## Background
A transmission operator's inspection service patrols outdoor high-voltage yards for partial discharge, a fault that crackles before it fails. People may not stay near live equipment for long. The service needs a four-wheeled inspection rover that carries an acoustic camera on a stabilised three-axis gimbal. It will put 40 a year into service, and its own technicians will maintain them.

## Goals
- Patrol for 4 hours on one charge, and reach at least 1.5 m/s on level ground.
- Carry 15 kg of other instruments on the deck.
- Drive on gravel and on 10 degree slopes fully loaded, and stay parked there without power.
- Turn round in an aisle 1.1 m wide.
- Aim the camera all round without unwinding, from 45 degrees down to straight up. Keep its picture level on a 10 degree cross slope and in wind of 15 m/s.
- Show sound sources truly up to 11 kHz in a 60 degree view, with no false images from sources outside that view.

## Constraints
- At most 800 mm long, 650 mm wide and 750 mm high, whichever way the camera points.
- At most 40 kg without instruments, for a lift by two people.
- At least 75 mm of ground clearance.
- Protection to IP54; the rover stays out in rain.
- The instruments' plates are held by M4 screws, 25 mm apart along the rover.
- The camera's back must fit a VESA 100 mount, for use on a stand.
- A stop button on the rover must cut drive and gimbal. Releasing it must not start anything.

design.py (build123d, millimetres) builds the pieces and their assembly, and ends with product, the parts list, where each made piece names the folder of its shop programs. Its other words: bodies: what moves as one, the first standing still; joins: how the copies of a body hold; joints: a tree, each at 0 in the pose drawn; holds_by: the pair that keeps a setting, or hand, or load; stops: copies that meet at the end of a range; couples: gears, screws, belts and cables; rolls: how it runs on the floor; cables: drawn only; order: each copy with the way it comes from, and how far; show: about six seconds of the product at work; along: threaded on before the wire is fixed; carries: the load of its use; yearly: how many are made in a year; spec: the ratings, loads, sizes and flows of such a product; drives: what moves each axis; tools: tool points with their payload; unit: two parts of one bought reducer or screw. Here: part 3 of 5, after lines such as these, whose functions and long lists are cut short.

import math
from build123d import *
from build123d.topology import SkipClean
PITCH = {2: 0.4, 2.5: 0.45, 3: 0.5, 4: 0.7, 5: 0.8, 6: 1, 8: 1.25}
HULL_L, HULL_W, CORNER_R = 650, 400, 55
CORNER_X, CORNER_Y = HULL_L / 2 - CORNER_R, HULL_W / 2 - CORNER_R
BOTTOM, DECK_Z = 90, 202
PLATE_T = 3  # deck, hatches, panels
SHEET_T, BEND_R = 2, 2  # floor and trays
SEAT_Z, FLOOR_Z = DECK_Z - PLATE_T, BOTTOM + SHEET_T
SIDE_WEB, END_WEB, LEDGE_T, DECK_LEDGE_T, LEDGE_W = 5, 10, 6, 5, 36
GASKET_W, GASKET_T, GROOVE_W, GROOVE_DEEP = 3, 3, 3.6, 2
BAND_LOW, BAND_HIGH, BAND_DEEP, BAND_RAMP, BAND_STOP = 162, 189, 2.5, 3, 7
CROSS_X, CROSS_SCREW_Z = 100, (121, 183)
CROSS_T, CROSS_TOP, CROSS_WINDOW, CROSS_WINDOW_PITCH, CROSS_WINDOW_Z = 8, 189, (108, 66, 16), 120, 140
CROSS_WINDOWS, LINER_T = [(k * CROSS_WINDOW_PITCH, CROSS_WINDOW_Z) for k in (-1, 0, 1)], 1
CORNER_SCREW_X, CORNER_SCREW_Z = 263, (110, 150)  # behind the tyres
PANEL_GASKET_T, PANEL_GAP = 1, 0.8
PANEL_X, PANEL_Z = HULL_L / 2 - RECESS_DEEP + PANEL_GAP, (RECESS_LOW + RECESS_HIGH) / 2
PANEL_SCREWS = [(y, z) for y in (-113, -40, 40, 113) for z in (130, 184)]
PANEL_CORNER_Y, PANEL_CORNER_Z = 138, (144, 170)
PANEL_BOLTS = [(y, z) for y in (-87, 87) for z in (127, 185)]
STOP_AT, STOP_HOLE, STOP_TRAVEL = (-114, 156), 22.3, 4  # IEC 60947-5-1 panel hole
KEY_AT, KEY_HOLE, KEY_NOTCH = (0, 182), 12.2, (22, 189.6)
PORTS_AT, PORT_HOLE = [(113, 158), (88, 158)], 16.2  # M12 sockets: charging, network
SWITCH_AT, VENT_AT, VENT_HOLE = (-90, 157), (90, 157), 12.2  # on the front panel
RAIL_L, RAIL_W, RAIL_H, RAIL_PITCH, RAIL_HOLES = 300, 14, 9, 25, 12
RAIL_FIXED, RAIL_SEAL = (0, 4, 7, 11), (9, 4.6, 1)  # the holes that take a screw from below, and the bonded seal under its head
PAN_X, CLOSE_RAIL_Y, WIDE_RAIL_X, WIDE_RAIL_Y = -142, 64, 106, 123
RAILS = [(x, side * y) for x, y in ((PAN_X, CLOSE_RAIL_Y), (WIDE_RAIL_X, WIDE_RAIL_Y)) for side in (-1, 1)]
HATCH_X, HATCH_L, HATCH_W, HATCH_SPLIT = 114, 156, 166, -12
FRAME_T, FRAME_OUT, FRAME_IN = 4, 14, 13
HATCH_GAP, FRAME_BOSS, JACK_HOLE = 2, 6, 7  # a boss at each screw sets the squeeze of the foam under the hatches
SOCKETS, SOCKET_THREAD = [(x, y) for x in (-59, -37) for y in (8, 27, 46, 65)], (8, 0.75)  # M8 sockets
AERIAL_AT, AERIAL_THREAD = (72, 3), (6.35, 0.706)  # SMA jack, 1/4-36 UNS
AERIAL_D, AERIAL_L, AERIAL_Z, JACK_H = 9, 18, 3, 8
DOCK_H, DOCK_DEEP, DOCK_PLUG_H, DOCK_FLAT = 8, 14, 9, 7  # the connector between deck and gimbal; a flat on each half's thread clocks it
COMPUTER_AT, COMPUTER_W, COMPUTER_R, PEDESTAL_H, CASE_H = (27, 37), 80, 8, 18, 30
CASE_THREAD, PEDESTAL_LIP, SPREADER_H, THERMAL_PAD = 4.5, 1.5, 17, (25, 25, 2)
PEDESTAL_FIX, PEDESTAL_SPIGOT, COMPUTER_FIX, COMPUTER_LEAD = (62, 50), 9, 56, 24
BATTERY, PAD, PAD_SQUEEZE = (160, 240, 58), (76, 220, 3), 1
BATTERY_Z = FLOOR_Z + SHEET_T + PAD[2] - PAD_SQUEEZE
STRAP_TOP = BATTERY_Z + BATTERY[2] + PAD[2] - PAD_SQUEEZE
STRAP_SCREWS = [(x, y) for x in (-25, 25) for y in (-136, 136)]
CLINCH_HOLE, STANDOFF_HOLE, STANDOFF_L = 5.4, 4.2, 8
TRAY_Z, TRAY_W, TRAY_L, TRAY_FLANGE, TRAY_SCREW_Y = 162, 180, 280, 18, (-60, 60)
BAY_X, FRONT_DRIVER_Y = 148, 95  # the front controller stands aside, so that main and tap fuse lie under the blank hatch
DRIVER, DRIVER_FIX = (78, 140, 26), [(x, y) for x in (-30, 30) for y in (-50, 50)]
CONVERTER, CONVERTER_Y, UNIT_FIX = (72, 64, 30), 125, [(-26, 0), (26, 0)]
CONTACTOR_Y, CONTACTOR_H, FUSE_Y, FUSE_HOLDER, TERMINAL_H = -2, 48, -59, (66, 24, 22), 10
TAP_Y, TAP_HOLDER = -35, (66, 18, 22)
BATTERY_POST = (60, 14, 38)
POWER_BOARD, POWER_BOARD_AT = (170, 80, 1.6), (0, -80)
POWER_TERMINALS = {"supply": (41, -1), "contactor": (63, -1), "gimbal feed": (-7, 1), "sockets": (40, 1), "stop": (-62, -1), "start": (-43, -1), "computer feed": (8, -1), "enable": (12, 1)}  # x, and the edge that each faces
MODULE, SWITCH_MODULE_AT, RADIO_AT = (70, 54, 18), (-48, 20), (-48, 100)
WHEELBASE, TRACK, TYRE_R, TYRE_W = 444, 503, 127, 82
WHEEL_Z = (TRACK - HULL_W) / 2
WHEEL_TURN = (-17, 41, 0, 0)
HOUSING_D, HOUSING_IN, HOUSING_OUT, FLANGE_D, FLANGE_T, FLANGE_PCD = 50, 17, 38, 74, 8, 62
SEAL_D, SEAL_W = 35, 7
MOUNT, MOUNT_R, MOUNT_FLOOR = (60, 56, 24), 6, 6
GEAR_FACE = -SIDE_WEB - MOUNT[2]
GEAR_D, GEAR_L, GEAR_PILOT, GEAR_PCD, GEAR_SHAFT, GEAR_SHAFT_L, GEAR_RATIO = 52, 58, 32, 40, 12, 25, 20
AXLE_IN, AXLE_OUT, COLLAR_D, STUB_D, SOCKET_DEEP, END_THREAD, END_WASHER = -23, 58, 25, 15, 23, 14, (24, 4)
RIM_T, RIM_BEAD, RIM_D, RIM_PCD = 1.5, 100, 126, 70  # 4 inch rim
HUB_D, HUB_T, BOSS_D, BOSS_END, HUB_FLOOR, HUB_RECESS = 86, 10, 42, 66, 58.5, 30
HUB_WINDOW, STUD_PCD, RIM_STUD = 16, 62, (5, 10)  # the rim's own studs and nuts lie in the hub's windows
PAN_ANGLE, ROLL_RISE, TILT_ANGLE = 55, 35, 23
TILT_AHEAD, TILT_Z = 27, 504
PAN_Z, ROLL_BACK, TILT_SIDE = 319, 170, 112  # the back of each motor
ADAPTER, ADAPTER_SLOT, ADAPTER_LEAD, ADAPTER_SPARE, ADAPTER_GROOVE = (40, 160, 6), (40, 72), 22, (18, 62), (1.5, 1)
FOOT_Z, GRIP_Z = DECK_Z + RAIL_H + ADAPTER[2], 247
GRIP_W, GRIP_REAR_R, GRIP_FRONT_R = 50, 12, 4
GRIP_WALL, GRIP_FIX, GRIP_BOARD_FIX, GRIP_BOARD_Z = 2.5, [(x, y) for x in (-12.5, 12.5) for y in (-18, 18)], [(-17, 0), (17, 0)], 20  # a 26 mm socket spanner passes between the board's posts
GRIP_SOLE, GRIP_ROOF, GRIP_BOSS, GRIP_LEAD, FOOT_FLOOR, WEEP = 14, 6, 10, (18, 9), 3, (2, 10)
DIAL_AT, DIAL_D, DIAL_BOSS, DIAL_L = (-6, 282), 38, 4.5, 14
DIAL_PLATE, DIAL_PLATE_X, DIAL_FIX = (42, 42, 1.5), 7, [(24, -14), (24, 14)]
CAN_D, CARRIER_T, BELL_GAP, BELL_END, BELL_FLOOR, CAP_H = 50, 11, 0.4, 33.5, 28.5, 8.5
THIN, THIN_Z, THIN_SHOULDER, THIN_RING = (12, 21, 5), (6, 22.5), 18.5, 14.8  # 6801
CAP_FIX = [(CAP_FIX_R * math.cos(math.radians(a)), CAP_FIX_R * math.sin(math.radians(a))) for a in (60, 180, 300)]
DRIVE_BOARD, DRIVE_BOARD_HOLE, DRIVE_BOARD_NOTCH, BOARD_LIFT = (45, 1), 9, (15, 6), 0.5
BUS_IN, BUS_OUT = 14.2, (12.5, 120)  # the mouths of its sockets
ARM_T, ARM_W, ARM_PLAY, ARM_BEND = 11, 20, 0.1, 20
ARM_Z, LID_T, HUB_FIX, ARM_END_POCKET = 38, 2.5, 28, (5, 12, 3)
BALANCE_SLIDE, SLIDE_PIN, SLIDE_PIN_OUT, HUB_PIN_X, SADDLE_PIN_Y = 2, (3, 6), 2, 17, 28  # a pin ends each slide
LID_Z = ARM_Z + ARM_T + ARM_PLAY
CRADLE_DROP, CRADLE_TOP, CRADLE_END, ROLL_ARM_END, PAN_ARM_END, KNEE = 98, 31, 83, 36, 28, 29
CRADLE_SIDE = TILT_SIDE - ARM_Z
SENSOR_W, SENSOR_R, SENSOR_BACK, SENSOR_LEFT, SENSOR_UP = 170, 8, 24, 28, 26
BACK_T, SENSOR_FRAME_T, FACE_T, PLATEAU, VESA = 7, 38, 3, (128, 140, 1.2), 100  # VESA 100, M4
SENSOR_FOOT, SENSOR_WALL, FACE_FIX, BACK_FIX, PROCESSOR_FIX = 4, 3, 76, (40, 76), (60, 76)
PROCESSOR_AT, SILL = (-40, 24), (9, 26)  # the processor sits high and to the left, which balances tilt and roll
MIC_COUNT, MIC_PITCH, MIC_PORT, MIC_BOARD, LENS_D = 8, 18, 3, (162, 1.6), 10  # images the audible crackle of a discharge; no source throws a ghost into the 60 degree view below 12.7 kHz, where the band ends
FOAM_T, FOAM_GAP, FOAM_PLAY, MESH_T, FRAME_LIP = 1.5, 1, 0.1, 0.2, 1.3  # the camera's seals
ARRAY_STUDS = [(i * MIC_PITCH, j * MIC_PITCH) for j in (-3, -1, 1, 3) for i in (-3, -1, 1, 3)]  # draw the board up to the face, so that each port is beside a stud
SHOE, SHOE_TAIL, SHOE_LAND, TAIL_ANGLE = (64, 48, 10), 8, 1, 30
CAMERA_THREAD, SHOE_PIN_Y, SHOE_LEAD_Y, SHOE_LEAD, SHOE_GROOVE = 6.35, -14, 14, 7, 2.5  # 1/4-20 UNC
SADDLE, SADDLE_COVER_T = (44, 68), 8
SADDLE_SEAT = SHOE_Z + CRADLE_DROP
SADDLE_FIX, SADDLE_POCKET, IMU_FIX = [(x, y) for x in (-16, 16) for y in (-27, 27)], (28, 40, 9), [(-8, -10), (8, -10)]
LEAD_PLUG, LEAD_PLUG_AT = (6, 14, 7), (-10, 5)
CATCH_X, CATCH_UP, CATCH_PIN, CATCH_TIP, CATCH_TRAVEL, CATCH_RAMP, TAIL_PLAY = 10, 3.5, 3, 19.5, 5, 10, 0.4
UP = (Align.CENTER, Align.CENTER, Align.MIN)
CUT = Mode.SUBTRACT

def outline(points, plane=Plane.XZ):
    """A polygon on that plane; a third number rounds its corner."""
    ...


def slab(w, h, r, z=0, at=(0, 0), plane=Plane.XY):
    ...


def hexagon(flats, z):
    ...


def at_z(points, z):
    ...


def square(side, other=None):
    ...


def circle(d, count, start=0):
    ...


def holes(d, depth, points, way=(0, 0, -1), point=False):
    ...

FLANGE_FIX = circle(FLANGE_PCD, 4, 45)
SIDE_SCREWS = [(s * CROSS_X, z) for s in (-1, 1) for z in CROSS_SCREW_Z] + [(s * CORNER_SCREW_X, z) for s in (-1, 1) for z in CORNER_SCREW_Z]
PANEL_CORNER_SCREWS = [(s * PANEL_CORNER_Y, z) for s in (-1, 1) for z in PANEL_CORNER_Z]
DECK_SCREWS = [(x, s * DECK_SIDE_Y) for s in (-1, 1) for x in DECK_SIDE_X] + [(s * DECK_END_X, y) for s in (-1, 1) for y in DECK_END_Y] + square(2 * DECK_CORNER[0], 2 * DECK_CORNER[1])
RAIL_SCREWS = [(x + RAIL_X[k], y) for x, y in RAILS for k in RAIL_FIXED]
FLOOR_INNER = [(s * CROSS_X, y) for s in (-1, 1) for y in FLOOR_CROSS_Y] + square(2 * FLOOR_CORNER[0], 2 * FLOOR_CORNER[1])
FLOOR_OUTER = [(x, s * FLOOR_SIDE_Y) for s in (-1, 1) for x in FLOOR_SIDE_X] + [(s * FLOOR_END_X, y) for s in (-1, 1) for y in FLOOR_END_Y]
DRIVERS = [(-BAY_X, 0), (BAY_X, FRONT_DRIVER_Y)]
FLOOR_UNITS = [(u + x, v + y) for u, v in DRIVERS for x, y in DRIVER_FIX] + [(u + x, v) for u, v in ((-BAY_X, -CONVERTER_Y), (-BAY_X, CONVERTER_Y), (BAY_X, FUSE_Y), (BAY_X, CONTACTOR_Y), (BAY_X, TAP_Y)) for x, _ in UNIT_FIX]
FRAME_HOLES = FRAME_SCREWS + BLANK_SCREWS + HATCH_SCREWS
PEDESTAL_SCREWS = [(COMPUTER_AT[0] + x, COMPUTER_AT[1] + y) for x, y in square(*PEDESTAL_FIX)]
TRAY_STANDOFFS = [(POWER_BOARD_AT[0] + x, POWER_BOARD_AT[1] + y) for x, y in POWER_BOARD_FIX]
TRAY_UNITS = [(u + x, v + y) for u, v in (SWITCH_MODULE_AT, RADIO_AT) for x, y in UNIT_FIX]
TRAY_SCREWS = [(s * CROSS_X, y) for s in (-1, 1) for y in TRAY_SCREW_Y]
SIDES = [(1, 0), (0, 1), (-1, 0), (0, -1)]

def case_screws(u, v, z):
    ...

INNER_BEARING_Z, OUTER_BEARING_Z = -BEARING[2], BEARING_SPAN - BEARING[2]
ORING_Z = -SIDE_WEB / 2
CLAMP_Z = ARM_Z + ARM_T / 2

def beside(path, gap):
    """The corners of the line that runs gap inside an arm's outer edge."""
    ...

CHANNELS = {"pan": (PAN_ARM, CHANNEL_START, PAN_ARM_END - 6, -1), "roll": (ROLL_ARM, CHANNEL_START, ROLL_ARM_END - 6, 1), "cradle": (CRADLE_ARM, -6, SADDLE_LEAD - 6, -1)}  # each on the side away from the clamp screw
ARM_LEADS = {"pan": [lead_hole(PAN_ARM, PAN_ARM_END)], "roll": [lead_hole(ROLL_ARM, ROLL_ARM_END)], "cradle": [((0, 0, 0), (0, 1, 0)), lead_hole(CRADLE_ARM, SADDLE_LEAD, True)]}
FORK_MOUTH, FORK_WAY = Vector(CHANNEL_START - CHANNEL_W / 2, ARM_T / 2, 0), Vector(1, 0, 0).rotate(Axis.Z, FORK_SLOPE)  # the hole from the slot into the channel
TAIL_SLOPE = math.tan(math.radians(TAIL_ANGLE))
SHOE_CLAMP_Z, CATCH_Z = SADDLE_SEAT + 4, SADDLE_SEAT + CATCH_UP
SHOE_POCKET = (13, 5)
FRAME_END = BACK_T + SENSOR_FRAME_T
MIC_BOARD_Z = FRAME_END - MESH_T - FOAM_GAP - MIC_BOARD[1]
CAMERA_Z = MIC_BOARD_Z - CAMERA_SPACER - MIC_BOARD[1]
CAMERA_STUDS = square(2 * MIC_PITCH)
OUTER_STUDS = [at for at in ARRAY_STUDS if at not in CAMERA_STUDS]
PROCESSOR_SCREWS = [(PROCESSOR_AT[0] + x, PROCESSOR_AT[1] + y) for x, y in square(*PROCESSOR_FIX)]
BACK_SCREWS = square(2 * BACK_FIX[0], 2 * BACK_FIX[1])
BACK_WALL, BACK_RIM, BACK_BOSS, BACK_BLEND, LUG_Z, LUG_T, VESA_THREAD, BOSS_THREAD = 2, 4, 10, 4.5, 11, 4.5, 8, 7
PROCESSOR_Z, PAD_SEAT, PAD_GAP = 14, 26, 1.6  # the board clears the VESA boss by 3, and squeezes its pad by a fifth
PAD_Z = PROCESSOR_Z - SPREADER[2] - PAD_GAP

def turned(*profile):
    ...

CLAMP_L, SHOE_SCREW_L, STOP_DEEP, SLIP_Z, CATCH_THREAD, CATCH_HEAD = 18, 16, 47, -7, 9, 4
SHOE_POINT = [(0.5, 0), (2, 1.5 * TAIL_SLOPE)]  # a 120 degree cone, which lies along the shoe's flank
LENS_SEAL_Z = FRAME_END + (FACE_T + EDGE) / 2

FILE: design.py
def make_aerial_jack():
    with BuildPart() as jack:
        revolve(outline([(0, -9), (3.175, -9), (3.175, JACK_H), (0, JACK_H)]), Axis.Z)
        extrude(hexagon(8, 0), 2)
    return jack.part


def make_aerial():
    r, top = AERIAL_D / 2, AERIAL_Z + AERIAL_L
    return turned((0, JACK_H), (AERIAL_THREAD[0] / 2, JACK_H), (AERIAL_THREAD[0] / 2, AERIAL_Z), (r, AERIAL_Z), (r, top, 2), (0, top))


def make_hub_plug():
    r, roof = HUB_RECESS / 2, HUB_FLOOR + END_WASHER[1] + 0.2
    return turned((r - 1.5, HUB_FLOOR), (r + 0.4, HUB_FLOOR), (r + 0.4, BOSS_END - 2), (10, BOSS_END - 2), (9.5, BOSS_END - 1), (0, BOSS_END - 1), (0, roof), (r - 1.5, roof))


def make_dial_encoder():
    """The grip's inner wall lies on z = 0."""
    with BuildPart() as body:
        extrude(slab(12, 12, 1), -6.5)
        Cylinder(3.5, 7, align=UP)
        holes(6.1, 10, [(0, 0, 7)])
    return body.part


DIAL_Z = GRIP_WALL + DIAL_BOSS + 0.5


def make_dial_shaft():
    with BuildPart() as shaft:
        with Locations((0, 0, -3)):
            Cylinder(3, DIAL_Z + 11, align=UP)
        extrude(slab(3, 6, 0, DIAL_Z - 1, (3, 0)), 10, mode=CUT)
    return shaft.part


# Where each copy stands

def facing(point, way, x=None):
    return Plane(origin=point, x_dir=x, z_dir=way).location


def spots(frame, points, z=0, flip=False):
    """Places on a frame's plane; flipped ones face down."""
    return [frame * Pos(x, y, z) * Rot(180 * flip, 0, 0) for x, y in points]


def each(frames, *local):
    return [frame * place for frame in frames for place in local or [Pos()]]


def both_ends(places):
    return [turn * place for turn in (Pos(), Rot(0, 0, 180)) for place in places]


WORLD = Pos()
RIGHT_WALL = Pos(0, -HULL_W / 2, 0)
REAR = facing((-PANEL_X, 0, 0), (-1, 0, 0), (0, -1, 0))
REAR_FACE, FRONT_FACE = both_ends([REAR * Pos(0, 0, PLATE_T)])
on_rear = lambda points, z=0: spots(REAR_FACE, [(-y, h) for y, h in points], z)
HATCH = Pos(HATCH_X, 0, DECK_Z)
COMPUTER = HATCH * Pos(*COMPUTER_AT)
TRAY = Pos(0, 0, TRAY_Z)
ON_FLOOR = Pos(0, 0, FLOOR_Z)

WHEELS = {"rear right": (-1, -1), "front right": (1, -1), "rear left": (-1, 1), "front left": (1, 1)}
DRIVES = [Pos(u * WHEELBASE / 2, v * HULL_W / 2, TYRE_R) * Rot(-90 * v, 0, 0) for u, v in WHEELS.values()]
SPINS = [drive * Rot(0, 0, turn) for drive, turn in zip(DRIVES, WHEEL_TURN)]
GEARS = each(DRIVES, Pos(0, 0, GEAR_FACE))
TYRES = each(SPINS, Pos(0, 0, WHEEL_Z))

FOOT = Pos(PAN_X, 0, FOOT_Z)
PAN = Pos(PAN_X, 0, 0) * Rot(0, 0, PAN_ANGLE)
ROLL = PAN * Pos(TILT_AHEAD, 0, TILT_Z) * Rot(0, -ROLL_RISE, 0)
CRADLE = PAN * Pos(TILT_AHEAD, 0, TILT_Z) * Rot(0, -TILT_ANGLE, 0)
STATORS = [Pos(PAN_X, 0, PAN_Z) * Rot(0, 0, -90), ROLL * facing((-ROLL_BACK, 0, 0), (1, 0, 0), (0, 0, -1)), ROLL * facing((0, -TILT_SIDE, 0), (0, 1, 0), (-1, 0, 0))]
ROTORS = [PAN * Pos(0, 0, PAN_Z) * Rot(0, 0, 180), ROLL * facing((-ROLL_BACK, 0, 0), (1, 0, 0), (0, 1, 0)), CRADLE * facing((0, -TILT_SIDE, 0), (0, 1, 0), (0, 0, 1))]
ARMS = [*each(STATORS[1:], Rot(90, 0, 0)), CRADLE * facing((0, -CRADLE_SIDE, 0), (1, 0, 0), (0, 0, -1))]
CARRIERS, BELLS = ["Motor carrier", "Pan arm", "Roll arm"], ["Motor bell", "Roll bell", "Tilt bell"]
HUB_CLAMP = facing((0, ARM_W / 2, CLAMP_Z), (0, 1, 0), (0.8, 0, -0.6))
DIAL = facing((PAN_X + DIAL_AT[0], GRIP_WALL - GRIP_W / 2, DIAL_AT[1]), (0, -1, 0), (1, 0, 0))
SADDLE_AT = CRADLE * Pos(0, SENSOR_LEFT, -CRADLE_DROP)
SHOE_AT = SADDLE_AT * Pos(0, 0, SADDLE_SEAT)
CATCH = SADDLE_AT * facing((CATCH_X, -SADDLE[1] / 2, CATCH_Z), (0, -1, 0), (1, 0, 0))
SHOE_FLANK = SHOE[1] / 2 - (SHOE_CLAMP_Z - SHOE_POINT[0][0] - SADDLE_SEAT - SHOE_LAND) * TAIL_SLOPE
SENSOR = CRADLE * facing((-SENSOR_BACK, SENSOR_LEFT, SENSOR_UP), (1, 0, 0), (0, 0, -1))
CROSS_MEMBERS = [facing((s * CROSS_X - CROSS_T / 2, 0, 0), (1, 0, 0), (0, 1, 0)) for s in (-1, 1)]
BOARD_T, SMALL_WASHER_T, WASHER_T = 1.6, 0.5, 0.8
POCKET_Z = SADDLE_SEAT - SADDLE_POCKET[2]

PLACES = {
    "Floor": [Pos(0, 0, BOTTOM)],
    "Side wall": both_ends([RIGHT_WALL]),
    "End wall": both_ends([Pos(-HULL_L / 2, 0, 0) * Rot(0, 0, -90)]),
    "Corner": both_ends([Pos(CORNER_X, CORNER_Y, 0)]),
    "Mirrored corner": both_ends([Pos(CORNER_X, -CORNER_Y, 0)]),
    "Corner insert M4": [facing((u * CORNER_SCREW_X, v * (HULL_W / 2 - SIDE_WEB), z), (0, v, 0)) for u, v in square(2) for z in CORNER_SCREW_Z] + spots(ON_FLOOR, FLOOR_INNER[-4:], flip=True),

    "Corner insert M3": [facing((u * (HULL_L / 2 - END_WEB), v * PANEL_CORNER_Y, z), (u, 0, 0)) for u, v in square(2) for z in PANEL_CORNER_Z] + spots(WORLD, DECK_SCREWS[-4:], SEAT_Z),
    "Cross member": CROSS_MEMBERS,
    "Window liner": each(CROSS_MEMBERS, *spots(WORLD, CROSS_WINDOWS)),
    "Floor screw": spots(WORLD, FLOOR_INNER + FLOOR_UNITS, BOTTOM, True),
    "Ledge screw": spots(WORLD, FLOOR_OUTER, BOTTOM, True),
    "Side screw": both_ends([RIGHT_WALL * facing((x, BAND_DEEP * (z > BAND_LOW), z), (0, -1, 0)) for x, z in SIDE_SCREWS]),
    "Panel gasket": both_ends([REAR * Pos(0, 0, -PANEL_GAP)]),
    "Rear panel": [REAR],
    "Front panel": [Rot(0, 0, 180) * REAR],
    "Panel screw": both_ends(spots(REAR_FACE, PANEL_SCREWS)),
    "Panel corner screw": both_ends(spots(REAR_FACE, PANEL_CORNER_SCREWS)),
    "Panel bolt": both_ends(spots(REAR_FACE, PANEL_BOLTS)),
    **{name: on_rear([STOP_AT]) for name in ("Stop button body", "Stop button head", "Stop button nut", "Stop button contacts")},
    **{name: on_rear([KEY_AT]) for name in ("Start key", "Start key nut")},
    "Charging socket": on_rear(PORTS_AT[:1]),
    "Rear socket": on_rear(PORTS_AT[1:]),
    **{name: on_rear(PORTS_AT) for name in ("Rear socket nut", "Rear socket cap")},
    **{name: spots(FRONT_FACE, [SWITCH_AT]) for name in ("Main switch", "Main switch nut", "Main switch contacts")},
    **{name: spots(FRONT_FACE, [VENT_AT]) for name in ("Vent", "Vent nut")},
    "Motor controller": spots(ON_FLOOR, DRIVERS),
    "Computer converter": spots(ON_FLOOR, [(-BAY_X, -CONVERTER_Y)]),
    "Gimbal converter": spots(ON_FLOOR, [(-BAY_X, CONVERTER_Y)]),
    "Contactor": spots(ON_FLOOR, [(BAY_X, CONTACTOR_Y)]),
    "Main fuse": spots(ON_FLOOR, [(BAY_X, FUSE_Y)]),
    "Tap fuse": spots(ON_FLOOR, [(BAY_X, TAP_Y)]),
    "Battery tray": [ON_FLOOR],
    "Battery pad": [Pos(0, 0, FLOOR_Z + SHEET_T), Pos(0, 0, STRAP_TOP - PAD[2])],
    "Battery": [Pos(0, 0, BATTERY_Z)],
    "Battery strap": [ON_FLOOR * Pos(0, 0, SHEET_T) * Rot(0, 0, 90)],
    "Strap nut": spots(ON_FLOOR, STRAP_SCREWS, 2 * SHEET_T),
    "Strap screw": spots(WORLD, STRAP_SCREWS, BOTTOM, True),
    "Electronics tray": [TRAY],
    "Tray standoff": spots(TRAY, TRAY_STANDOFFS),
    "Power board": spots(TRAY, [POWER_BOARD_AT], STANDOFF_L),
    "Power board screw": spots(TRAY, TRAY_STANDOFFS, STANDOFF_L + POWER_BOARD[2]),
    "Network switch": spots(TRAY, [SWITCH_MODULE_AT], SHEET_T),
    "Radio": spots(TRAY, [RADIO_AT], SHEET_T),
    "Module screw": spots(TRAY, TRAY_UNITS, flip=True),
    "Tray screw": spots(WORLD, TRAY_SCREWS, CROSS_TOP + SHEET_T),
    "Deck gasket": [Pos(0, 0, SEAT_Z - GROOVE_DEEP)],
    "Deck": [Pos(0, 0, SEAT_Z)],
    "Deck screw": spots(WORLD, DECK_SCREWS, DECK_Z),
    **{name: [Pos(PAN_X, 0, DECK_Z)] for name in ("Gimbal socket", "Gimbal socket nut")},
    "Rail": spots(WORLD, RAILS, DECK_Z),
    "Rail cap": each(spots(WORLD, RAILS, DECK_Z), *both_ends([Pos(RAIL_L / 2, 0, 0)])),
    "Rail seal": spots(WORLD, RAIL_SCREWS, SEAT_Z, True),
    "Rail screw": spots(WORLD, RAIL_SCREWS, SEAT_Z - RAIL_SEAL[2], True),
    "Hatch frame": [HATCH * Pos(0, 0, -PLATE_T - HATCH_GAP - FRAME_T)],
    "Hatch gasket": [HATCH * Pos(0, 0, -PLATE_T - HATCH_GAP)],
    **{name: [HATCH * Pos(0, 0, -PLATE_T)] for name in ("Blank hatch", "Computer hatch")},
    "Hatch screw": spots(HATCH, FRAME_HOLES),
    **{name: spots(HATCH, SOCKETS) for name in ("Deck socket", "Deck socket cap")},
    **{name: spots(HATCH, [AERIAL_AT]) for name in ("Aerial jack", "Aerial")},
    "Pedestal": [COMPUTER],
    "Pedestal gasket": [COMPUTER],
    "Pedestal insert": spots(HATCH, PEDESTAL_SCREWS, flip=True),
    "Pedestal screw": spots(HATCH, PEDESTAL_SCREWS, -PLATE_T, True),
    "Computer module": [COMPUTER * Pos(0, 0, PEDESTAL_H + 2)],
    "Computer module screw": spots(COMPUTER, square(COMPUTER_FIX), PEDESTAL_H + 2 + BOARD_T),
    "Thermal pad": [COMPUTER * Pos(0, 0, PEDESTAL_H + 2 + BOARD_T + SPREADER_H)],
    "Computer case": [COMPUTER * Pos(0, 0, PEDESTAL_H)],
    "Case screw": [COMPUTER * facing(p, (u, v, 0)) for u, v in SIDES for p in case_screws(u, v, PEDESTAL_H)],
    "Bearing housing": DRIVES,
    "Axle seal": each(DRIVES, Pos(0, 0, HOUSING_OUT - SEAL_W)),
    "Housing O-ring": each(DRIVES, Pos(0, 0, ORING_Z)),
    "Housing screw": each(DRIVES, *spots(WORLD, FLANGE_FIX, FLANGE_T)),
    **{name: each(DRIVES, Pos(0, 0, INNER_BEARING_Z), Pos(0, 0, OUTER_BEARING_Z)) for name in ("Axle bearing outer ring", "Axle bearing inner ring")},
    "Circlip": each(DRIVES, Pos(0, 0, INNER_BEARING_Z)),
    **{name: GEARS for name in ("Motor mount", "Gearbox", "Wheel motor", "Wheel motor rotor", "Wheel brake", "Wheel encoder")},
    "Gearbox screw": each(GEARS, *spots(WORLD, circle(GEAR_PCD, 4), MOUNT_FLOOR)),
    "Gearbox output": each(SPINS, Pos(0, 0, GEAR_FACE)),
    **{name: SPINS for name in ("Axle", "Gearbox key", "Hub key", "Wheel hub", "Hub plug")},
    "Axle washer": each(SPINS, Pos(0, 0, HUB_FLOOR)),
    "Axle screw": each(SPINS, Pos(0, 0, HUB_FLOOR + END_WASHER[1])),
    "Inner rim half": each(TYRES, Rot(0, 180, 0)),
    "Rim stud": each(TYRES, *spots(WORLD, circle(STUD_PCD, 4), RIM_T, True)),
    "Rim nut": each(TYRES, *spots(WORLD, circle(STUD_PCD, 4), -RIM_T, True)),
    **{name: TYRES for name in ("Rim half", "Tyre", "Inner tube")},
    "Wheel bolt": each(TYRES, *spots(WORLD, circle(RIM_PCD, 4, 45), RIM_T)),
    "Gimbal adapter": [FOOT * Pos(0, 0, -ADAPTER[2])],
    "Adapter washer": spots(FOOT, square(RAIL_PITCH, 2 * CLOSE_RAIL_Y)),
    "Adapter screw": spots(FOOT, square(RAIL_PITCH, 2 * CLOSE_RAIL_Y), WASHER_T),
    **{name: [FOOT] for name in ("Grip foot", "Gimbal plug")},
    "Gimbal plug nut": [FOOT * Rot(0, 0, 30)],
    "Gimbal controller": [FOOT * Pos(0, 0, GRIP_BOARD_Z)],
    "Gimbal controller screw": spots(FOOT, GRIP_BOARD_FIX, GRIP_BOARD_Z + BOARD_T),
    "Grip": [Pos(PAN_X, 0, GRIP_Z)],
    "Grip insert": spots(Pos(PAN_X, 0, GRIP_Z), GRIP_FIX, flip=True),
    "Grip screw": spots(FOOT, GRIP_FIX, -ADAPTER[2], True),
    **{name: [DIAL] for name in ("Dial encoder", "Dial encoder shaft", "Dial nut")},
    "Dial housing": [DIAL * Pos(0, 0, GRIP_WALL)],
    "Dial housing screw": spots(DIAL, DIAL_FIX, GRIP_WALL + DIAL_PLATE[2]),
    "Dial": [DIAL * Pos(0, 0, DIAL_Z)],
    **{name: STATORS[:1] for name in ("Slip ring", "Slip ring rotor")},
    "Shaft potting": ROTORS[:1],
    "Pan motor washer": spots(STATORS[0], CAP_FIX, -CAP_H - GRIP_ROOF, True),
    "Pan motor screw": spots(STATORS[0], CAP_FIX, -CAP_H - GRIP_ROOF - SMALL_WASHER_T, True),
    "Motor carrier": STATORS[:1],
    **{name: STATORS for name in ("Gimbal stator", "Gimbal windings")},
    **{name: each(STATORS, *[Pos(0, 0, z) for z in THIN_Z]) for name in ("Gimbal bearing outer ring", "Gimbal bearing inner ring")},
    **{name: [frame] for name, frame in zip(BELLS, ROTORS)},
    **{name: ROTORS for name in ("Gimbal magnet ring", "Motor shaft", "Shaft liner", "Bearing spacer", "Bearing shim", "Shaft nut", "Encoder magnet", "Arm hub")},
    "Hub lid": each(ROTORS, Pos(0, 0, LID_Z)),
    "Hub screw": each(ROTORS, *spots(WORLD, square(HUB_FIX), LID_Z + LID_T)),
    "Board washer": each(STATORS, *spots(WORLD, CAP_FIX, -BOARD_LIFT)),
    "Drive board": each(STATORS, *spots(WORLD, [(0, 0)], -BOARD_LIFT, True)),
    "Motor cap": STATORS[1:],
    "Cap screw": each(STATORS[1:], *spots(WORLD, CAP_FIX, -CAP_H, True)),
    "Cap disc": each(STATORS[1:], *spots(WORLD, [(0, 0)], -CAP_H, True)),
    **{f"{name} arm{cover}": [frame] for name, frame in zip(("Pan", "Roll", "Cradle"), ARMS) for cover in ("", " cover")},
    "Arm bush": [frame * facing(at, into) for name, frame in zip(CHANNELS, ARMS) for at, into in ARM_LEADS[name]],
    "Fork bush": each(ARMS[:2], facing(FORK_MOUTH, -FORK_WAY)),
    "Slide pin": [frame * Pos(s * HUB_PIN_X, 0, ARM_Z + SLIDE_PIN_OUT - SLIDE_PIN[1]) for frame, s in zip(ROTORS, (-1, 1, 1))] + spots(SADDLE_AT, [(0, SADDLE_PIN_Y)], ARM_T - SLIDE_PIN_OUT + SLIDE_PIN[1], True),
    "Thumb screw": [ROTORS[0] * HUB_CLAMP, ROTORS[2] * HUB_CLAMP, SADDLE_AT * facing((ARM_W / 2, 0, ARM_T / 2), (1, 0, 0))],
    "Clamp lever": [ROTORS[1] * HUB_CLAMP],
    "Shoe screw": [SADDLE_AT * facing((0, SHOE_FLANK, SHOE_CLAMP_Z), (0, 1, 0))],
    "Saddle": [SADDLE_AT],
    "Saddle cover": [SADDLE_AT * Pos(0, 0, -ARM_PLAY - SADDLE_COVER_T)],
    "Saddle screw": spots(SADDLE_AT, SADDLE_FIX, -ARM_PLAY - SADDLE_COVER_T, True),
    "Attitude sensor": [SADDLE_AT * Pos(0, IMU_FIX[0][1], POCKET_Z)],
    "Attitude sensor screw": spots(SADDLE_AT, IMU_FIX, POCKET_Z + BOARD_T),
    "Lead plug": spots(SADDLE_AT, [LEAD_PLUG_AT], POCKET_Z),
    **{name: [CATCH] for name in ("Safety catch", "Safety catch pin")},
    "Sensor shoe": [SHOE_AT],
    "Shoe pin": [SHOE_AT * Pos(0, SHOE_PIN_Y, 2)],
    "Camera screw": spots(SHOE_AT, [(0, 0)], SHOE_POCKET[1], True),
    "Tripod insert": spots(SHOE_AT, [(0, 0)], SHOE[2], True),
    **{name: [SENSOR] for name in ("Sensor back", "Sensor frame", "Video camera")},
    "Back gasket": [SENSOR * Pos(0, 0, BACK_T)],
    "Sensor back screw": spots(SENSOR, BACK_SCREWS, LUG_Z + LUG_T),
    "Processor pad": spots(SENSOR, [PROCESSOR_AT], PAD_Z),
    "Sensor processor": spots(SENSOR, [PROCESSOR_AT], PROCESSOR_Z),
    "Processor screw": spots(SENSOR, PROCESSOR_SCREWS, PROCESSOR_Z + BOARD_T),
    "Face insert": spots(SENSOR, square(2 * FACE_FIX), MIC_BOARD_Z),
    "Microphone board": spots(SENSOR, [(0, 0)], MIC_BOARD_Z + MIC_BOARD[1], True),
    "Port gasket": [SENSOR * Pos(0, 0, FRAME_END - MESH_T - FOAM_T)],
    "Rain mesh": [SENSOR * Pos(0, 0, FRAME_END - MESH_T)],
    "Sensor face": [SENSOR * Pos(0, 0, FRAME_END)],
    "Array stud": spots(SENSOR, OUTER_STUDS, FRAME_END + FACE_T, True),
    "Camera stud": spots(SENSOR, CAMERA_STUDS, FRAME_END + FACE_T, True),
    "Array ring": spots(SENSOR, ARRAY_STUDS, FRAME_END, True),
    "Camera spacer": spots(SENSOR, CAMERA_STUDS, MIC_BOARD_Z, True),
    "Array nut": spots(SENSOR, OUTER_STUDS, MIC_BOARD_Z, True) + spots(SENSOR, CAMERA_STUDS, CAMERA_Z, True),
    "Lens O-ring": [SENSOR * Pos(0, 0, LENS_SEAL_Z)],
    "Face screw": spots(SENSOR, square(2 * FACE_FIX), FRAME_END + FACE_T),
}


def placed(name, shape):
    return [place * shape for place in PLACES[name]]


# The product's description

BLACK, DECK_GREY, ANODISED, BLUE = "#1d1e20 paint", "#2f3135 paint", "black anodised", "#0d2a63 paint"
GEARMOTOR = "brushless planetary gearbox motor 24 V 100 W, 20:1, 5.4 N m, spring-applied brake 0.32 N m, Hall sensors, 1000-line encoder"
GIMBAL_MOTOR = "frameless outer-rotor torque motor 47 x 12, bore 25, 15 V, 2.7 ohm, 0.42 N m at 2.1 A, 1 N m at 5 A"
TYRE = "pneumatic tyre 3.00-4 with inner tube, block tread, run at 1.5 bar"
STOP_BUTTON = "latching mushroom stop switch 22 mm, 30 mm head on a yellow collar, two NC contacts of 24 V 3 A"
START_KEY = "square panel push button 12 mm, momentary, 24 V 2 A"
GIMBAL_SOCKET = "docking circular connector M16, socket, keyed, 2 poles of 8 A and 10 of 2 A, IP67 also when open"
GIMBAL_PLUG = "docking circular connector M16, floating plug, keyed, 2 poles of 8 A and 10 of 2 A, IP67"
SAFETY_CATCH = "miniature index plunger M6, sprung pin 3, travel 5, 4 to 12 N, no rest position"
MAIN_SWITCH = "rotary battery isolator switch 22 mm, 48 V 63 A"
VENT = "membrane vent M12 x 1.5, IP67"
DIAL_ENCODER = "rotary encoder EC11, 20 detents, 6 mm flatted shaft"
SLIP_RING = "capsule slip ring 12.4 mm, 18 circuits of 2 A"
GAP_PAD = "self-adhesive thermal gap pad 25 x 25 x 2, 5 W/m K"


def male(d, pitch, z0, z1, at=(0, 0)):
    return {"male": True, "d": d, "pitch": pitch, "from": [*at, z0], "to": [*at, z1]}


def female(*thread):
    return {**male(*thread), "male": False}


def base_holes(size, points):
    return [female(size, PITCH[size], 0, 8, at) for at in points]


def sold(name, material, finish, grams, *threads, **more):
    return {"bought": name, "material": material, "finish": finish, "grams": grams, **({"threads": list(threads)} if threads else {}), **more}


def copies(*names):
    return [f"{name}-{k + 1}" for name in names for k in range(len(PLACES[name]))]


def share(k, parts, *names):
    """The k-th of so many equal shares of each piece's copies."""
    return [copy for name in names for all_ in [copies(name)] for copy in all_[k * len(all_) // parts:(k + 1) * len(all_) // parts]]


def place_of(copy):
    name, _, number = copy.rpartition("-")
    return PLACES[name][int(number) - 1]


def point(frame, *xyz):
    return [round(v, 3) for v in (frame * Pos(*xyz)).position]


def way(frame, x=0, y=0, z=1):
    return [round(v, 6) for v in ((frame * Pos(x, y, z)).position - frame.position).normalized()]


def put(names, direction, travel):
    return {"put": [names] if isinstance(names, str) else names, "from": list(direction), "travel": travel}


def fit(names, travel, sign=1):
    """Steps that bring each copy in along its own axis."""
    steps = {}
    for copy in names:
        steps.setdefault(tuple(way(place_of(copy), z=sign)), []).append(copy)
    return [put(group, direction, travel) for direction, group in steps.items()]


def group(name, first, steps, direction, travel):
    return [{"group": name, "steps": [{"put": first}, *steps]}, put("@" + name, direction, travel)]


def nearest(copy, *names):
    return min(copies(*names), key=lambda other: (place_of(other).position - place_of(copy).position).length)


ABOVE, BELOW = (0, 0, 1), (0, 0, -1)
GIMBAL = ["gimbal pan", "gimbal roll", "gimbal tilt"]
WHEEL_PIECES = ["Axle", "Axle bearing inner ring", "Gearbox output", "Gearbox key", "Hub key", "Wheel hub", "Hub plug", "Axle washer", "Axle screw", "Rim half", "Inner rim half", "Rim stud", "Rim nut", "Tyre", "Inner tube", "Wheel bolt"]
STATOR_PIECES = ["Gimbal stator", "Gimbal windings", "Gimbal bearing outer ring", "Board washer", "Drive board"]
ROTOR_PIECES = ["Gimbal bearing inner ring", "Gimbal magnet ring", "Motor shaft", "Shaft liner", "Bearing spacer", "Bearing shim", "Shaft nut", "Encoder magnet", "Arm hub", "Hub lid", "Hub screw"]
CAP_PIECES = ["Motor cap", "Cap screw", "Cap disc", "Fork bush"]
PAYLOAD = [name for name in list(PLACES)[list(PLACES).index("Shoe screw"):] if name != "Safety catch pin"]

BODIES = {
    "hull": ["Floor-1"],
    **{f"{name} wheel": share(k, 4, *WHEEL_PIECES) for k, name in enumerate(WHEELS)},
    **{f"{name} rotor": share(k, 4, "Wheel motor rotor") for k, name in enumerate(WHEELS)},
    "pan link": share(0, 3, *ROTOR_PIECES) + share(1, 3, *STATOR_PIECES) + share(0, 2, *CAP_PIECES) + copies("Motor bell", "Pan arm", "Pan arm cover", "Slip ring rotor", "Shaft potting") + ["Thumb screw-1", "Arm bush-1", "Slide pin-1"],
    "roll link": share(1, 3, *ROTOR_PIECES) + share(2, 3, *STATOR_PIECES) + share(1, 2, *CAP_PIECES) + copies("Roll bell", "Roll arm", "Roll arm cover", "Clamp lever") + ["Arm bush-2", "Slide pin-2"],
    "tilt link": share(2, 3, *ROTOR_PIECES) + copies("Tilt bell", "Cradle arm", "Cradle arm cover", *PAYLOAD) + ["Thumb screw-2", "Thumb screw-3", "Arm bush-3", "Arm bush-4", "Slide pin-3", "Slide pin-4"],
    "catch pin": copies("Safety catch pin"),
    "dial": copies("Dial", "Dial encoder shaft"),
    "stop head": copies("Stop button head"),
}


def joined(how, name, *others):
    return [[copy, nearest(copy, *others), how] for copy in copies(name)]


# The seams of walls, corners, floor and bearing housings, and the heads of their screws, are bedded in sealant; it is not drawn
JOINS = [
    # The knurled inserts are melted in, not pressed, and are drawn at the size of their holes
    *joined("press", "Corner insert M4", "Corner", "Mirrored corner"), *joined("press", "Corner insert M3", "Corner", "Mirrored corner"), *joined("press", "Pedestal insert", "Pedestal"), *joined("press", "Grip insert", "Grip"),
    *joined("press", "Tripod insert", "Sensor frame"), *joined("press", "Face insert", "Sensor frame"),
    # Clinched in the sheet
    *joined("press", "Strap nut", "Battery strap"), *joined("press", "Tray standoff", "Electronics tray"), *joined("press", "Rim stud", "Rim half"),
    *joined("press", "Array stud", "Sensor face"), *joined("press", "Camera stud", "Sensor face"),
    # Seals and dowels are sold oversize, and are drawn as they sit
    *joined("press", "Axle seal", "Bearing housing"), *joined("press", "Shoe pin", "Sensor shoe"), *[[pin, seat, "press"] for pin, seat in zip(copies("Slide pin"), copies("Arm hub", "Saddle"))],
    *joined("press", "Axle bearing inner ring", "Axle"), *joined("press", "Hub plug", "Wheel hub"), *joined("press", "Gimbal bearing outer ring", *CARRIERS), *joined("press", "Motor shaft", *BELLS),
    # Self-adhesive
    ["Battery pad-1", "Battery tray-1", "glue"], ["Battery pad-2", "Battery strap-1", "glue"], *joined("glue", "Window liner", "Cross member"), *joined("glue", "Thermal pad", "Computer module"),
    *joined("glue", "Processor pad", "Sensor back"), *joined("glue", "Back gasket", "Sensor back"), *joined("glue", "Cap disc", "Motor cap"),
    # Silicone, which gives, and peels off for repair
    *joined("glue", "Slip ring", "Grip"), ["Slip ring rotor-1", "Motor shaft-1", "glue"], ["Shaft potting-1", "Shaft liner-1", "glue"], *joined("glue", "Dial", "Dial encoder shaft"),
    *[[f"{name} arm cover-1", f"{name} arm-1", "glue"] for name in ("Pan", "Roll", "Cradle")], *joined("glue", "Lead plug", "Saddle"),
    # Epoxy
    *joined("glue", "Gimbal stator", *CARRIERS), *joined("glue", "Gimbal magnet ring", *BELLS), *joined("glue", "Encoder magnet", "Motor shaft"), *joined("glue", "Shaft liner", "Motor shaft"),
    *[[bush, f"{name} arm-1", "glue"] for bush, name in zip(copies("Arm bush", "Fork bush"), ("Pan", "Roll", "Cradle", "Cradle", "Pan", "Roll"))], *[[cap, f"Rail-{k // 2 + 1}", "glue"] for k, cap in enumerate(copies("Rail cap"))],
]


def wheel_drive(k):
    """Axle and housing go on from outside the wall, the gearmotor from inside."""
    name, out, back = list(WHEELS)[k], way(DRIVES[k]), way(DRIVES[k], z=-1)
    mine = lambda *names: share(k, 4, *names)
    rings = list(zip(mine("Axle bearing inner ring"), mine("Axle bearing outer ring")))
    axle = group(f"{name} axle", mine("Axle"), [put(list(rings[0]), back, 30), put(list(rings[1]), out, 50)], back, 100)
    housing = group(f"{name} housing", mine("Bearing housing"), [*axle, put(mine("Circlip"), back, 20), put(mine("Axle seal"), out, 40), put(mine("Housing O-ring"), back, 30)], out, 50)
    motor = group(f"{name} gearmotor", mine("Gearbox", "Gearbox output", "Wheel motor", "Wheel motor rotor", "Wheel brake", "Wheel encoder"),
                  [put(mine("Gearbox key"), way(SPINS[k], 1, 0, 0), 10), put(mine("Motor mount"), out, 40), put(mine("Gearbox screw"), out, 40)], back, 50)
    return [*housing, *motor, put(mine("Housing screw"), out, 40)]


def wheel(k):
    """The rim halves are held together by their own studs, whose nuts the hub covers; the four bolts only hold the wheel on."""
    out, back, mine = way(DRIVES[k]), way(DRIVES[k], z=-1), lambda *names: share(k, 4, *names)
    outer = group(f"{list(WHEELS)[k]} rim", mine("Rim half"), [put(mine("Rim stud"), out, 40)], out, 60)
    return [put(mine("Hub key"), way(SPINS[k], 1, 0, 0), 15), *[put(mine(name), out, 40) for name in ("Wheel hub", "Axle washer", "Axle screw", "Hub plug")],
            *group(f"{list(WHEELS)[k]} tyre", mine("Tyre", "Inner tube"), [*outer, put(mine("Inner rim half"), back, 60), put(mine("Rim nut"), back, 50)], out, 90), put(mine("Wheel bolt"), out, 50)]


def gimbal_motor(k):
    """Everything on one carrier, but its board."""
    front, back, mine = way(STATORS[k]), way(STATORS[k], z=-1), lambda *names: share(k, 3, *names)
    rings = list(zip(mine("Gimbal bearing inner ring"), mine("Gimbal bearing outer ring")))
    bell = group(f"{GIMBAL[k]} bell", copies(BELLS[k]), [put(mine("Motor shaft"), front, 40), put(mine("Shaft liner"), front, 40)], front, 40)
    return [put(list(rings[0]), back, 20), put(mine("Bearing spacer"), front, 20), put(mine("Bearing shim"), front, 20), put(list(rings[1]), front, 20), put(mine("Gimbal stator", "Gimbal windings", "Gimbal magnet ring"), front, 30), *bell,
            put(mine("Shaft nut"), back, 20), put(mine("Encoder magnet"), back, 20)]


def motor_board(k):
    return [put(share(k, 3, name), way(STATORS[k], z=-1), 20) for name in ("Board washer", "Drive board")]


def link(k):
    """An arm with the motor on its head, still without cover and cap."""
    return [*fit([f"Arm bush-{k}"], 10, -1), *fit([f"Fork bush-{k}"], 30), *gimbal_motor(k), *motor_board(k)]


def hub(k, name, steps, clamp):
    """The next arm is laid in a motor's hub, shut in and clamped."""
    front = way(ROTORS[k])
    return [*group(f"{GIMBAL[k]} hub", share(k, 3, "Arm hub"), fit([f"Slide pin-{k + 1}"], 20), front, 10), *group(f"{name.lower()} arm", [f"{name} arm-1"], steps, front, 16), put(share(k, 3, "Hub lid"), front, 10), put(share(k, 3, "Hub screw"), front, 30), *fit([clamp], 25)]


def near(names, *others):
    return lambda piece: [copy for copy in copies(*names) if nearest(copy, *others) == piece]


corner_inserts = near(["Corner insert M4", "Corner insert M3"], "Corner", "Mirrored corner")
ARRAY_STEPS = [
    *fit(copies("Array stud", "Camera stud"), 20, -1), *fit(copies("Rain mesh"), 20, -1), *fit(copies("Port gasket"), 20, -1), *[step for name in ("Array ring", "Microphone board", "Camera spacer") for step in fit(copies(name), 20)],
    *group("video camera", ["Video camera-1"], fit(copies("Lens O-ring"), 10), way(SENSOR, z=-1), 20), *fit(copies("Array nut"), 15)]
SENSOR_STEPS = [
    *fit(copies("Face insert"), 15), *fit(copies("Tripod insert"), 20, -1),
    *group("sensor back", ["Sensor back-1"], [*fit(copies("Back gasket", "Processor pad"), 15), *fit(copies("Sensor processor"), 30), *fit(copies("Processor screw"), 30)], way(SENSOR, z=-1), 40),
    *fit(copies("Sensor back screw"), 50), *group("array", ["Sensor face-1"], ARRAY_STEPS, way(SENSOR), 25), *fit(copies("Face screw"), 20),
    *group("shoe", ["Sensor shoe-1"], fit(copies("Shoe pin"), 20), way(SHOE_AT, z=-1), 15), *fit(copies("Camera screw"), 25)]
CRADLE_STEPS = [
    *fit(copies("Arm bush")[2:], 10, -1), *group("saddle", ["Saddle-1"], [*fit(["Slide pin-4"], 20), *fit(copies("Attitude sensor", "Lead plug"), 25), *fit(copies("Attitude sensor screw"), 30)], way(SADDLE_AT), 20),
    *fit(copies("Saddle cover"), 10, -1), *fit(copies("Saddle screw") + ["Thumb screw-3"], 25)]
GIMBAL_STEPS = [
    *fit(copies("Grip insert"), 15), *group("gimbal pan motor", ["Motor carrier-1"], gimbal_motor(0) + motor_board(0), ABOVE, 30), *fit(copies("Pan motor washer"), 90), *fit(copies("Pan motor screw"), 90), put(copies("Slip ring", "Slip ring rotor"), BELOW, 90),
    {"put": copies("Shaft potting"), "in_place": "poured"},
    {"put": copies("Dial encoder", "Dial encoder shaft"), "path": [[0, 24, 0], [-DIAL_AT[0], 0, 0], [0, 0, -60]]}, *fit(copies("Dial nut"), 25),
    *fit(copies("Dial housing"), 25), *fit(copies("Dial housing screw"), 20), *fit(copies("Dial"), 20),
    *group("grip foot", ["Grip foot-1"], [put("Gimbal plug-1", BELOW, 15), put("Gimbal plug nut-1", ABOVE, 35), *fit(copies("Gimbal controller"), 25), *fit(copies("Gimbal controller screw"), 30)], BELOW, 20),
    put("Gimbal adapter-1", BELOW, 20), *fit(copies("Grip screw"), 55),
    *hub(0, "Pan", link(1), "Thumb screw-1"), *hub(1, "Roll", link(2), "Clamp lever-1"), *hub(2, "Cradle", CRADLE_STEPS, "Thumb screw-2"),
    # Covers and caps go on last, when the wires lie in the open channels and are plugged
    *[put(f"{name.title()} arm cover-1", way(frame, z=CHANNELS[name][3]), 10) for name, frame in zip(CHANNELS, ARMS)],
    *fit(copies("Motor cap"), 20, -1), *fit(copies("Cap screw"), 25), *fit(copies("Cap disc"), 10)]
COMPUTER_STEPS = [*fit(copies("Pedestal insert"), 15), put("Pedestal gasket-1", BELOW, 10), *fit(copies("Computer module"), 25), *fit(copies("Computer module screw"), 30), *fit(copies("Thermal pad"), 15), *fit(copies("Computer case"), 30), *fit(copies("Case screw"), 15)]
DECK_STEPS = [
    put("Gimbal socket-1", ABOVE, 20), put("Gimbal socket nut-1", BELOW, 20),
    *[step for k, rail in enumerate(copies("Rail")) for step in group(f"rail {k + 1}", [rail], [put(cap, way(place_of(cap), 1, 0, 0), 12) for cap in share(k, 4, "Rail cap")], ABOVE, 15)],
    *fit(copies("Rail seal"), 10), *fit(copies("Rail screw"), 20), put("Hatch gasket-1", BELOW, 15), put("Hatch frame-1", BELOW, 15), put("Blank hatch-1", ABOVE, 15),
    *group("computer hatch", ["Computer hatch-1"], [*fit(copies("Deck socket", "Aerial jack"), 20), *fit(copies("Deck socket cap"), 15), *group("computer", ["Pedestal-1"], COMPUTER_STEPS, ABOVE, 30), *fit(copies("Pedestal screw"), 20)], ABOVE, 25),
    *fit(copies("Hatch screw"), 60), *fit(copies("Aerial"), 50)]

ORDER = [
    {"put": ["Floor-1"]}, *[step for k, member in enumerate(copies("Cross member")) for step in group(f"cross member {k + 1}", [member], fit(share(k, 2, "Window liner"), 15), ABOVE, 20)],
    *[step for k, corner in enumerate(copies("Corner", "Mirrored corner")) for step in group(f"corner {k + 1}", [corner], fit(corner_inserts(corner), 15), ABOVE, 20)],
    put(copies("Motor controller", "Computer converter", "Gimbal converter", "Contactor", "Main fuse", "Tap fuse"), ABOVE, 120), *fit(copies("Floor screw"), 20),
    *[step for k, side in enumerate((-1, 1)) for step in group(f"side {k + 1}", [f"Side wall-{k + 1}"], wheel_drive(2 * k) + wheel_drive(2 * k + 1), (0, side, 0), 200)], *fit(copies("Side screw"), 20),
    put("End wall-1", (-1, 0, 0), 70), put("End wall-2", (1, 0, 0), 70), *fit(copies("Ledge screw"), 20), *fit(copies("Panel gasket"), 15),
    *group("rear panel", ["Rear panel-1"], [*fit(copies("Stop button body", "Stop button head", "Start key", "Charging socket", "Rear socket"), 30), *fit(copies("Stop button nut", "Start key nut", "Rear socket nut"), 30, -1),
                                            *fit(copies("Stop button contacts"), 20, -1), *fit(copies("Rear socket cap"), 20)], (-1, 0, 0), 60),
    *group("front panel", ["Front panel-1"], [*fit(copies("Main switch", "Vent"), 30), *fit(copies("Main switch nut", "Vent nut"), 30, -1), *fit(copies("Main switch contacts"), 20, -1)], (1, 0, 0), 60),
    *fit(copies("Panel screw", "Panel corner screw", "Panel bolt"), 40),
    *[put(name, ABOVE, 120) for name in ("Battery tray-1", "Battery pad-1", "Battery-1")], *group("strap", ["Battery strap-1"], [*fit(copies("Strap nut"), 70), put("Battery pad-2", BELOW, 70)], ABOVE, 120), *fit(copies("Strap screw"), 20),
    *group("tray", ["Electronics tray-1"], [*fit(copies("Tray standoff"), 15, -1), *fit(copies("Power board", "Network switch", "Radio"), 40), *fit(copies("Power board screw", "Module screw"), 30)], ABOVE, 50), *fit(copies("Tray screw"), 25),
    put("Deck gasket-1", ABOVE, 15), *group("deck", ["Deck-1"], DECK_STEPS, ABOVE, 30), *fit(copies("Deck screw"), 20), *[step for k in range(4) for step in wheel(k)],
    *group("gimbal", ["Grip-1"], GIMBAL_STEPS, ABOVE, 60), *fit(copies("Adapter washer"), 15), *fit(copies("Adapter screw"), 20),
    *group("sensor", ["Sensor frame-1"], SENSOR_STEPS, way(CRADLE, 1, 0, 0), 90), *fit(copies("Shoe screw"), 20), *fit(copies("Safety catch", "Safety catch pin"), 16),
]


def cable(d, finish, *legs, cores=1):
    """Straight runs between corners, bent at a little over three diameters. A leg is (body, frame, corners in that frame), or corners in the hull."""
    legs = [leg if isinstance(leg[0], str) else ("hull", WORLD, leg) for leg in legs]
    corners = [(body, (frame * Pos(*p)).position) for body, frame, points in legs for p in points]
    runs = [(b - a).normalized() for (_, a), (_, b) in zip(corners, corners[1:])]
    through = [(*corners[0], runs[0])]
    for (body, p), u, v in zip(corners[1:], runs, runs[1:]):
        half, r = math.radians(u.get_angle(v)) / 2, 3.2 * d
        middle = (body, p + (v - u).normalized() * r * (1 / math.cos(half) - 1), (u + v).normalized()) if half > 0.15 else (body, p, u)
        through += [(body, p - u * r * math.tan(half), u), middle, (body, p + v * r * math.tan(half), v)] if half > 0.15 else [middle]
    through.append((*corners[-1], runs[-1]))
    return {"d": d, "finish": finish, **({"cores": cores} if cores > 1 else {}), "through": [[body, [round(c, 2) for c in p], [round(c, 4) for c in u]] for body, p, u in through]}


def arch(a, b, z, *over):
    """From one terminal to another at the height z."""
    return [a, (*a[:2], z), *[(*p, z) for p in over], (*b[:2], z), b]


def board_lead(name, shift=0, *onward):
    x, edge = POWER_TERMINALS[name]
    x, y = POWER_BOARD_AT[0] + x + shift, POWER_BOARD_AT[1] + edge * POWER_BOARD[1] / 2
    return [(x, y - 5 * edge, PLUG_Z), *([(x, y + 12, PLUG_Z), (x, y + 40, TRAY_LANE_Z)] if edge > 0 else []), (x, *onward[0]), *onward[1:]]


def through_arm(name, wire):
    """From the hollow shaft along an arm's channel into the hole of its head, or to the hole under the saddle."""
    (path, *_), (u, z) = CHANNELS[name], WIRES[wire]["lane"]
    ends = [[(*tuple(Vector(at) + Vector(into) * depth + Vector(into[1], -into[0]) * u * outward)[:2], z) for depth in (-8, ARM_T / 2 + u * deeper)]
            for (at, into), outward, deeper in zip(ARM_LEADS[name], (-1, 1) if name == "cradle" else (1,), (1, -1))]
    bends = at_z(beside(path, ARM_T / 2 + u + 0.5)[1:-1], z)
    return ends[0] + (bends + ends[1][1:] if name == "cradle" else [*bends[::-1], (FORK_MOUTH.X, FORK_MOUTH.Y + u, z)])


def in_fork(x, u, z):
    """A point in line with the hole of an arm's head, in its motor's frame."""
    return (x, -z, FORK_MOUTH.Y + u + (x - FORK_MOUTH.X) * FORK_WAY.Y / FORK_WAY.X)


def bus_enters(wire):
    """From the fork, through the board's notch, into its first socket."""
    (u, z), pin = WIRES[wire]["lane"], WIRES[wire]["pin"]
    return [in_fork(BUS_IN + 6.2 - 0.8 * u, u, z), (BUS_IN + 4.1 - 0.8 * u, pin, BUS_Z), (BUS_IN, pin, BUS_Z)]


def bus_leaves(wire):
    """From the board's second socket into the hollow shaft."""
    return [tuple(Vector(r, WIRES[wire]["pin"], z).rotate(Axis.Z, 180 - BUS_OUT[1])) for r, z in ((-BUS_OUT[0], BUS_Z), (-0.7, BUS_Z), (-0.7, 6))]


def gimbal_wire(wire, *legs):
    return cable(WIRES[wire]["d"], WIRES[wire]["finish"], *legs, cores=WIRES[wire]["cores"])


PLUS, MINUS, SHEATH, NETWORK = "red rubber", "black rubber", "grey rubber", "blue rubber"
# The gimbal's wires, in thin-wall ETFE; lane: the place in an arm's channel; pin: the place across a board's socket
WIRES = {"plus": {"d": 1.3, "finish": PLUS, "cores": 1, "lane": (0.65, 0.2), "pin": 2},  # AWG 20, 0.6 mm2
         "minus": {"d": 1.3, "finish": MINUS, "cores": 1, "lane": (-0.65, 0.2), "pin": 0.5},  # AWG 20
         "CAN": {"d": 1.6, "finish": SHEATH, "cores": 2, "lane": (0, 1.65), "pin": -1.6},  # AWG 26, twisted
         "camera": {"d": 1.9, "finish": NETWORK, "cores": 6, "lane": (0, -1.45)}}  # AWG 28: two pairs, and 12 V at 0.75 A
BUS = ["plus", "minus", "CAN"]
PLUG_Z, TRAY_LANE_Z, UNDER_DECK, BUS_Z = TRAY_Z + 14, TRAY_Z + 5, SEAT_Z - 4, -2.7
POST_Y, POST_Z = -BATTERY[1] / 2 - BATTERY_POST[1], BATTERY_Z + BATTERY_POST[2]
DRIVER_TOP, CONVERTER_TOP, FUSE_TOP, STUD_TOP = (FLOOR_Z + high + TERMINAL_H for high in (DRIVER[2], CONVERTER[2], FUSE_HOLDER[2], CONTACTOR_H))
PANEL_FACE, MODULE_FACE, PORT_Z = PANEL_X + PLATE_T, SWITCH_MODULE_AT[0] + MODULE[0] / 2, TRAY_Z + 12
COMPUTER_PORT, GIMBAL_PORT, CONTROLLER_TOP = DECK_Z + PEDESTAL_H - 4, DECK_Z - DOCK_DEEP, FOOT_Z + GRIP_BOARD_Z + BOARD_T + 5
SOCKET_ENDS = [(HATCH_X + x, y, DECK_Z - 11) for x, y in SOCKETS[3::-1] + SOCKETS[4:]]
CAMERA_LANE = WIRES["camera"]["lane"][1]
PAST_BOARD = [in_fork(21.5, 0, CAMERA_LANE), *[(x, -CAMERA_LANE, z) for x, z in ((19.5, -5.5), (0, -5.5), (0, 6))]]
PLUG_FACE = LEAD_PLUG_AT[0] + LEAD_PLUG[0] / 2
LINKS = ["hull", "pan link", "roll link", "tilt link"]

# Rails
#   21 to 29.4 V, 40 A: battery (7 cells, 60 A, own protection) > main fuse > main switch > contactor (50 A) > both motor controllers; 10 mm2.
#   21 to 29.4 V, 10 A: the contactor's input > tap fuse (10 A) beside it > 2.5 mm2 > power board, which fuses the two converters (5 A each), the deck sockets (2 A, 0.34 mm2) and the stop circuit (2 A).
#   24 V, 2.5 A, regulated: the power board's converter > stop and start relays, contactor coil, wheel brakes and safe torque off inputs; 1 A in all.
#   12 V, 6 A: computer converter > network switch, radio, computer; 0.75 mm2. The acoustic camera takes it through its network lead, limited to 1 A.
#   15 V, 6 A, limited: gimbal converter > gimbal socket and plug > gimbal controller > pan board, and through the slip ring (three rings a pole) > roll board > tilt board > attitude sensor; 0.6 mm2, 6.5 A a plug.
# Wheel motors (5 A, 13 A peak): one 20 A channel of a motor controller each, with a phase cable, a brake lead, and a lead for Hall sensors and encoder.
# Gimbal motors (2.1 A, 5 A peak, one at a time): the 12 A MOSFET bridge of the drive board behind each, which also reads the shaft's ring magnet.
# Stop button: two closed contacts hold the power board's two force-guided relays. In series, these feed the gimbal converter, the contactor's coil, and by the enable lead the brakes and the controllers' safe torque off inputs.
# Start key: resets the relays as it is let go, and only if both, and the contactor's mirror contact, had dropped out; a stuck key starts nothing. The controllers are precharged through 15 ohm for 0.4 s before the contactor closes.
# Fuses: all six lie under the blank hatch.
# Computer: CAN to motor controllers and gimbal controller, and on to the attitude sensor, which ends the bus with 120 ohm. Ethernet to radio, rear socket and acoustic camera. The dial goes to the gimbal controller, the radio to the aerial on the hatch.
# Plugs, cable ties and the slack that lets deck, hatch and panels be laid aside (250 mm) and the camera slide out to its plug are not drawn
CABLES = [
    cable(6, PLUS, [(BATTERY_POST[0], POST_Y, POST_Z), (BATTERY_POST[0], -160, POST_Z), (BAY_X - 20, -160, FUSE_TOP - 5), (BAY_X - 20, FUSE_Y - 5, FUSE_TOP - 5)]),
    cable(6, PLUS, [(BAY_X + 20, FUSE_Y - 5, FUSE_TOP - 5), *[(BAY_X + 20, SWITCH_AT[0] - 10, z) for z in (FUSE_TOP - 5, 166)], (PANEL_FACE - STOP_DEEP, SWITCH_AT[0] - 10, 166)]),
    cable(6, PLUS, [(PANEL_FACE - STOP_DEEP, SWITCH_AT[0] + 10, 170), (255, SWITCH_AT[0] + 10, 170), (255, CONTACTOR_Y - 11, 170), (BAY_X, CONTACTOR_Y - 11, 170), (BAY_X, CONTACTOR_Y - 11, STUD_TOP)]),
    cable(6, PLUS, [(BAY_X, CONTACTOR_Y + 15, STUD_TOP - 2), (BAY_X, FRONT_DRIVER_Y - 60, STUD_TOP - 2), (BAY_X, FRONT_DRIVER_Y - 60, DRIVER_TOP)]),
    cable(6, MINUS, [(-BATTERY_POST[0] - 3, POST_Y, POST_Z), (-BATTERY_POST[0] - 3, -156, POST_Z), (-BAY_X - 10, -156, 150), (-BAY_X - 10, -60, 150), (-BAY_X - 10, -60, DRIVER_TOP)]),
    *[cable(6, finish, arch((x, y, DRIVER_TOP), (-x, 60, DRIVER_TOP), 150, (-x, y))) for finish, x, y in ((PLUS, BAY_X - 10, FRONT_DRIVER_Y + 56), (MINUS, BAY_X + 10, FRONT_DRIVER_Y + 63))],
    cable(5, SHEATH, [(16 - PANEL_FACE, *PORTS_AT[0]), (-280, *PORTS_AT[0]), (-250, 160, 166), (-185, 167, 166), (-150, 167, 130), (-BATTERY_POST[0], 167, 114), (-BATTERY_POST[0], BATTERY[1] / 2, 114)]),  # charging
    cable(3, PLUS, [(BAY_X + 4, CONTACTOR_Y - 11, 146), (BAY_X + 20, CONTACTOR_Y - 11, 146), (BAY_X + 20, TAP_Y, 146), (BAY_X + 20, TAP_Y, FUSE_TOP)]),
    cable(3, PLUS, board_lead("supply", -2.5, (-156, PLUG_Z), (76, -156, 150), (111, -156, 144), (111, -100, FUSE_TOP - 5), (111, TAP_Y, FUSE_TOP - 5), (BAY_X - 25, TAP_Y, FUSE_TOP - 5))),
    cable(3, MINUS, board_lead("supply", 2.5, (-147, PLUG_Z), (POWER_TERMINALS["supply"][0], -147, 150), (15, -147, POST_Z), (-50, -147, POST_Z), (-50, POST_Y, POST_Z))),
    cable(4, SHEATH, board_lead("contactor", 0, (-146, PLUG_Z), (88, -146, 163), (111, -146, 160), (111, -90, 131), (111, CONTACTOR_Y, 131), (BAY_X - 20, CONTACTOR_Y, 131))),  # coil, mirror contact and precharge
    cable(3, SHEATH, board_lead("enable", 0, (158, TRAY_LANE_Z), (35, 158, 160), (BAY_X - 31, 158, 160), (BAY_X - 31, 138, 160), (BAY_X - 31, 138, DRIVER_TOP))),
    cable(3, SHEATH, arch((BAY_X - 31, 128, DRIVER_TOP), (31 - BAY_X, 30, DRIVER_TOP), 146, (37 - BAY_X, 128))),  # enable, on to the rear controller
    cable(2.8, SHEATH, board_lead("sockets", 0, (92, TRAY_LANE_Z), (SOCKET_ENDS[-1][0], 92, TRAY_LANE_Z), (*SOCKET_ENDS[-1][:2], TRAY_LANE_Z), SOCKET_ENDS[-1])),
    cable(4, SHEATH, board_lead("gimbal feed", 0, (150, TRAY_LANE_Z), (28 - BAY_X, 150, 165), (28 - BAY_X, CONVERTER_Y - 5, 160), (28 - BAY_X, CONVERTER_Y - 5, CONVERTER_TOP))),
    cable(4, SHEATH, board_lead("computer feed", 0, (-167, PLUG_Z), (-60, -167, 160), (28 - BAY_X, -167, 158), (28 - BAY_X, -CONVERTER_Y + 5, 158), (28 - BAY_X, -CONVERTER_Y + 5, CONVERTER_TOP))),
    cable(4, SHEATH, board_lead("stop", 0, (-146, PLUG_Z), (-88, -146, 167), (-230, -146, 167), (-255, STOP_AT[0], 165), (STOP_DEEP - PANEL_FACE, STOP_AT[0], 165))),
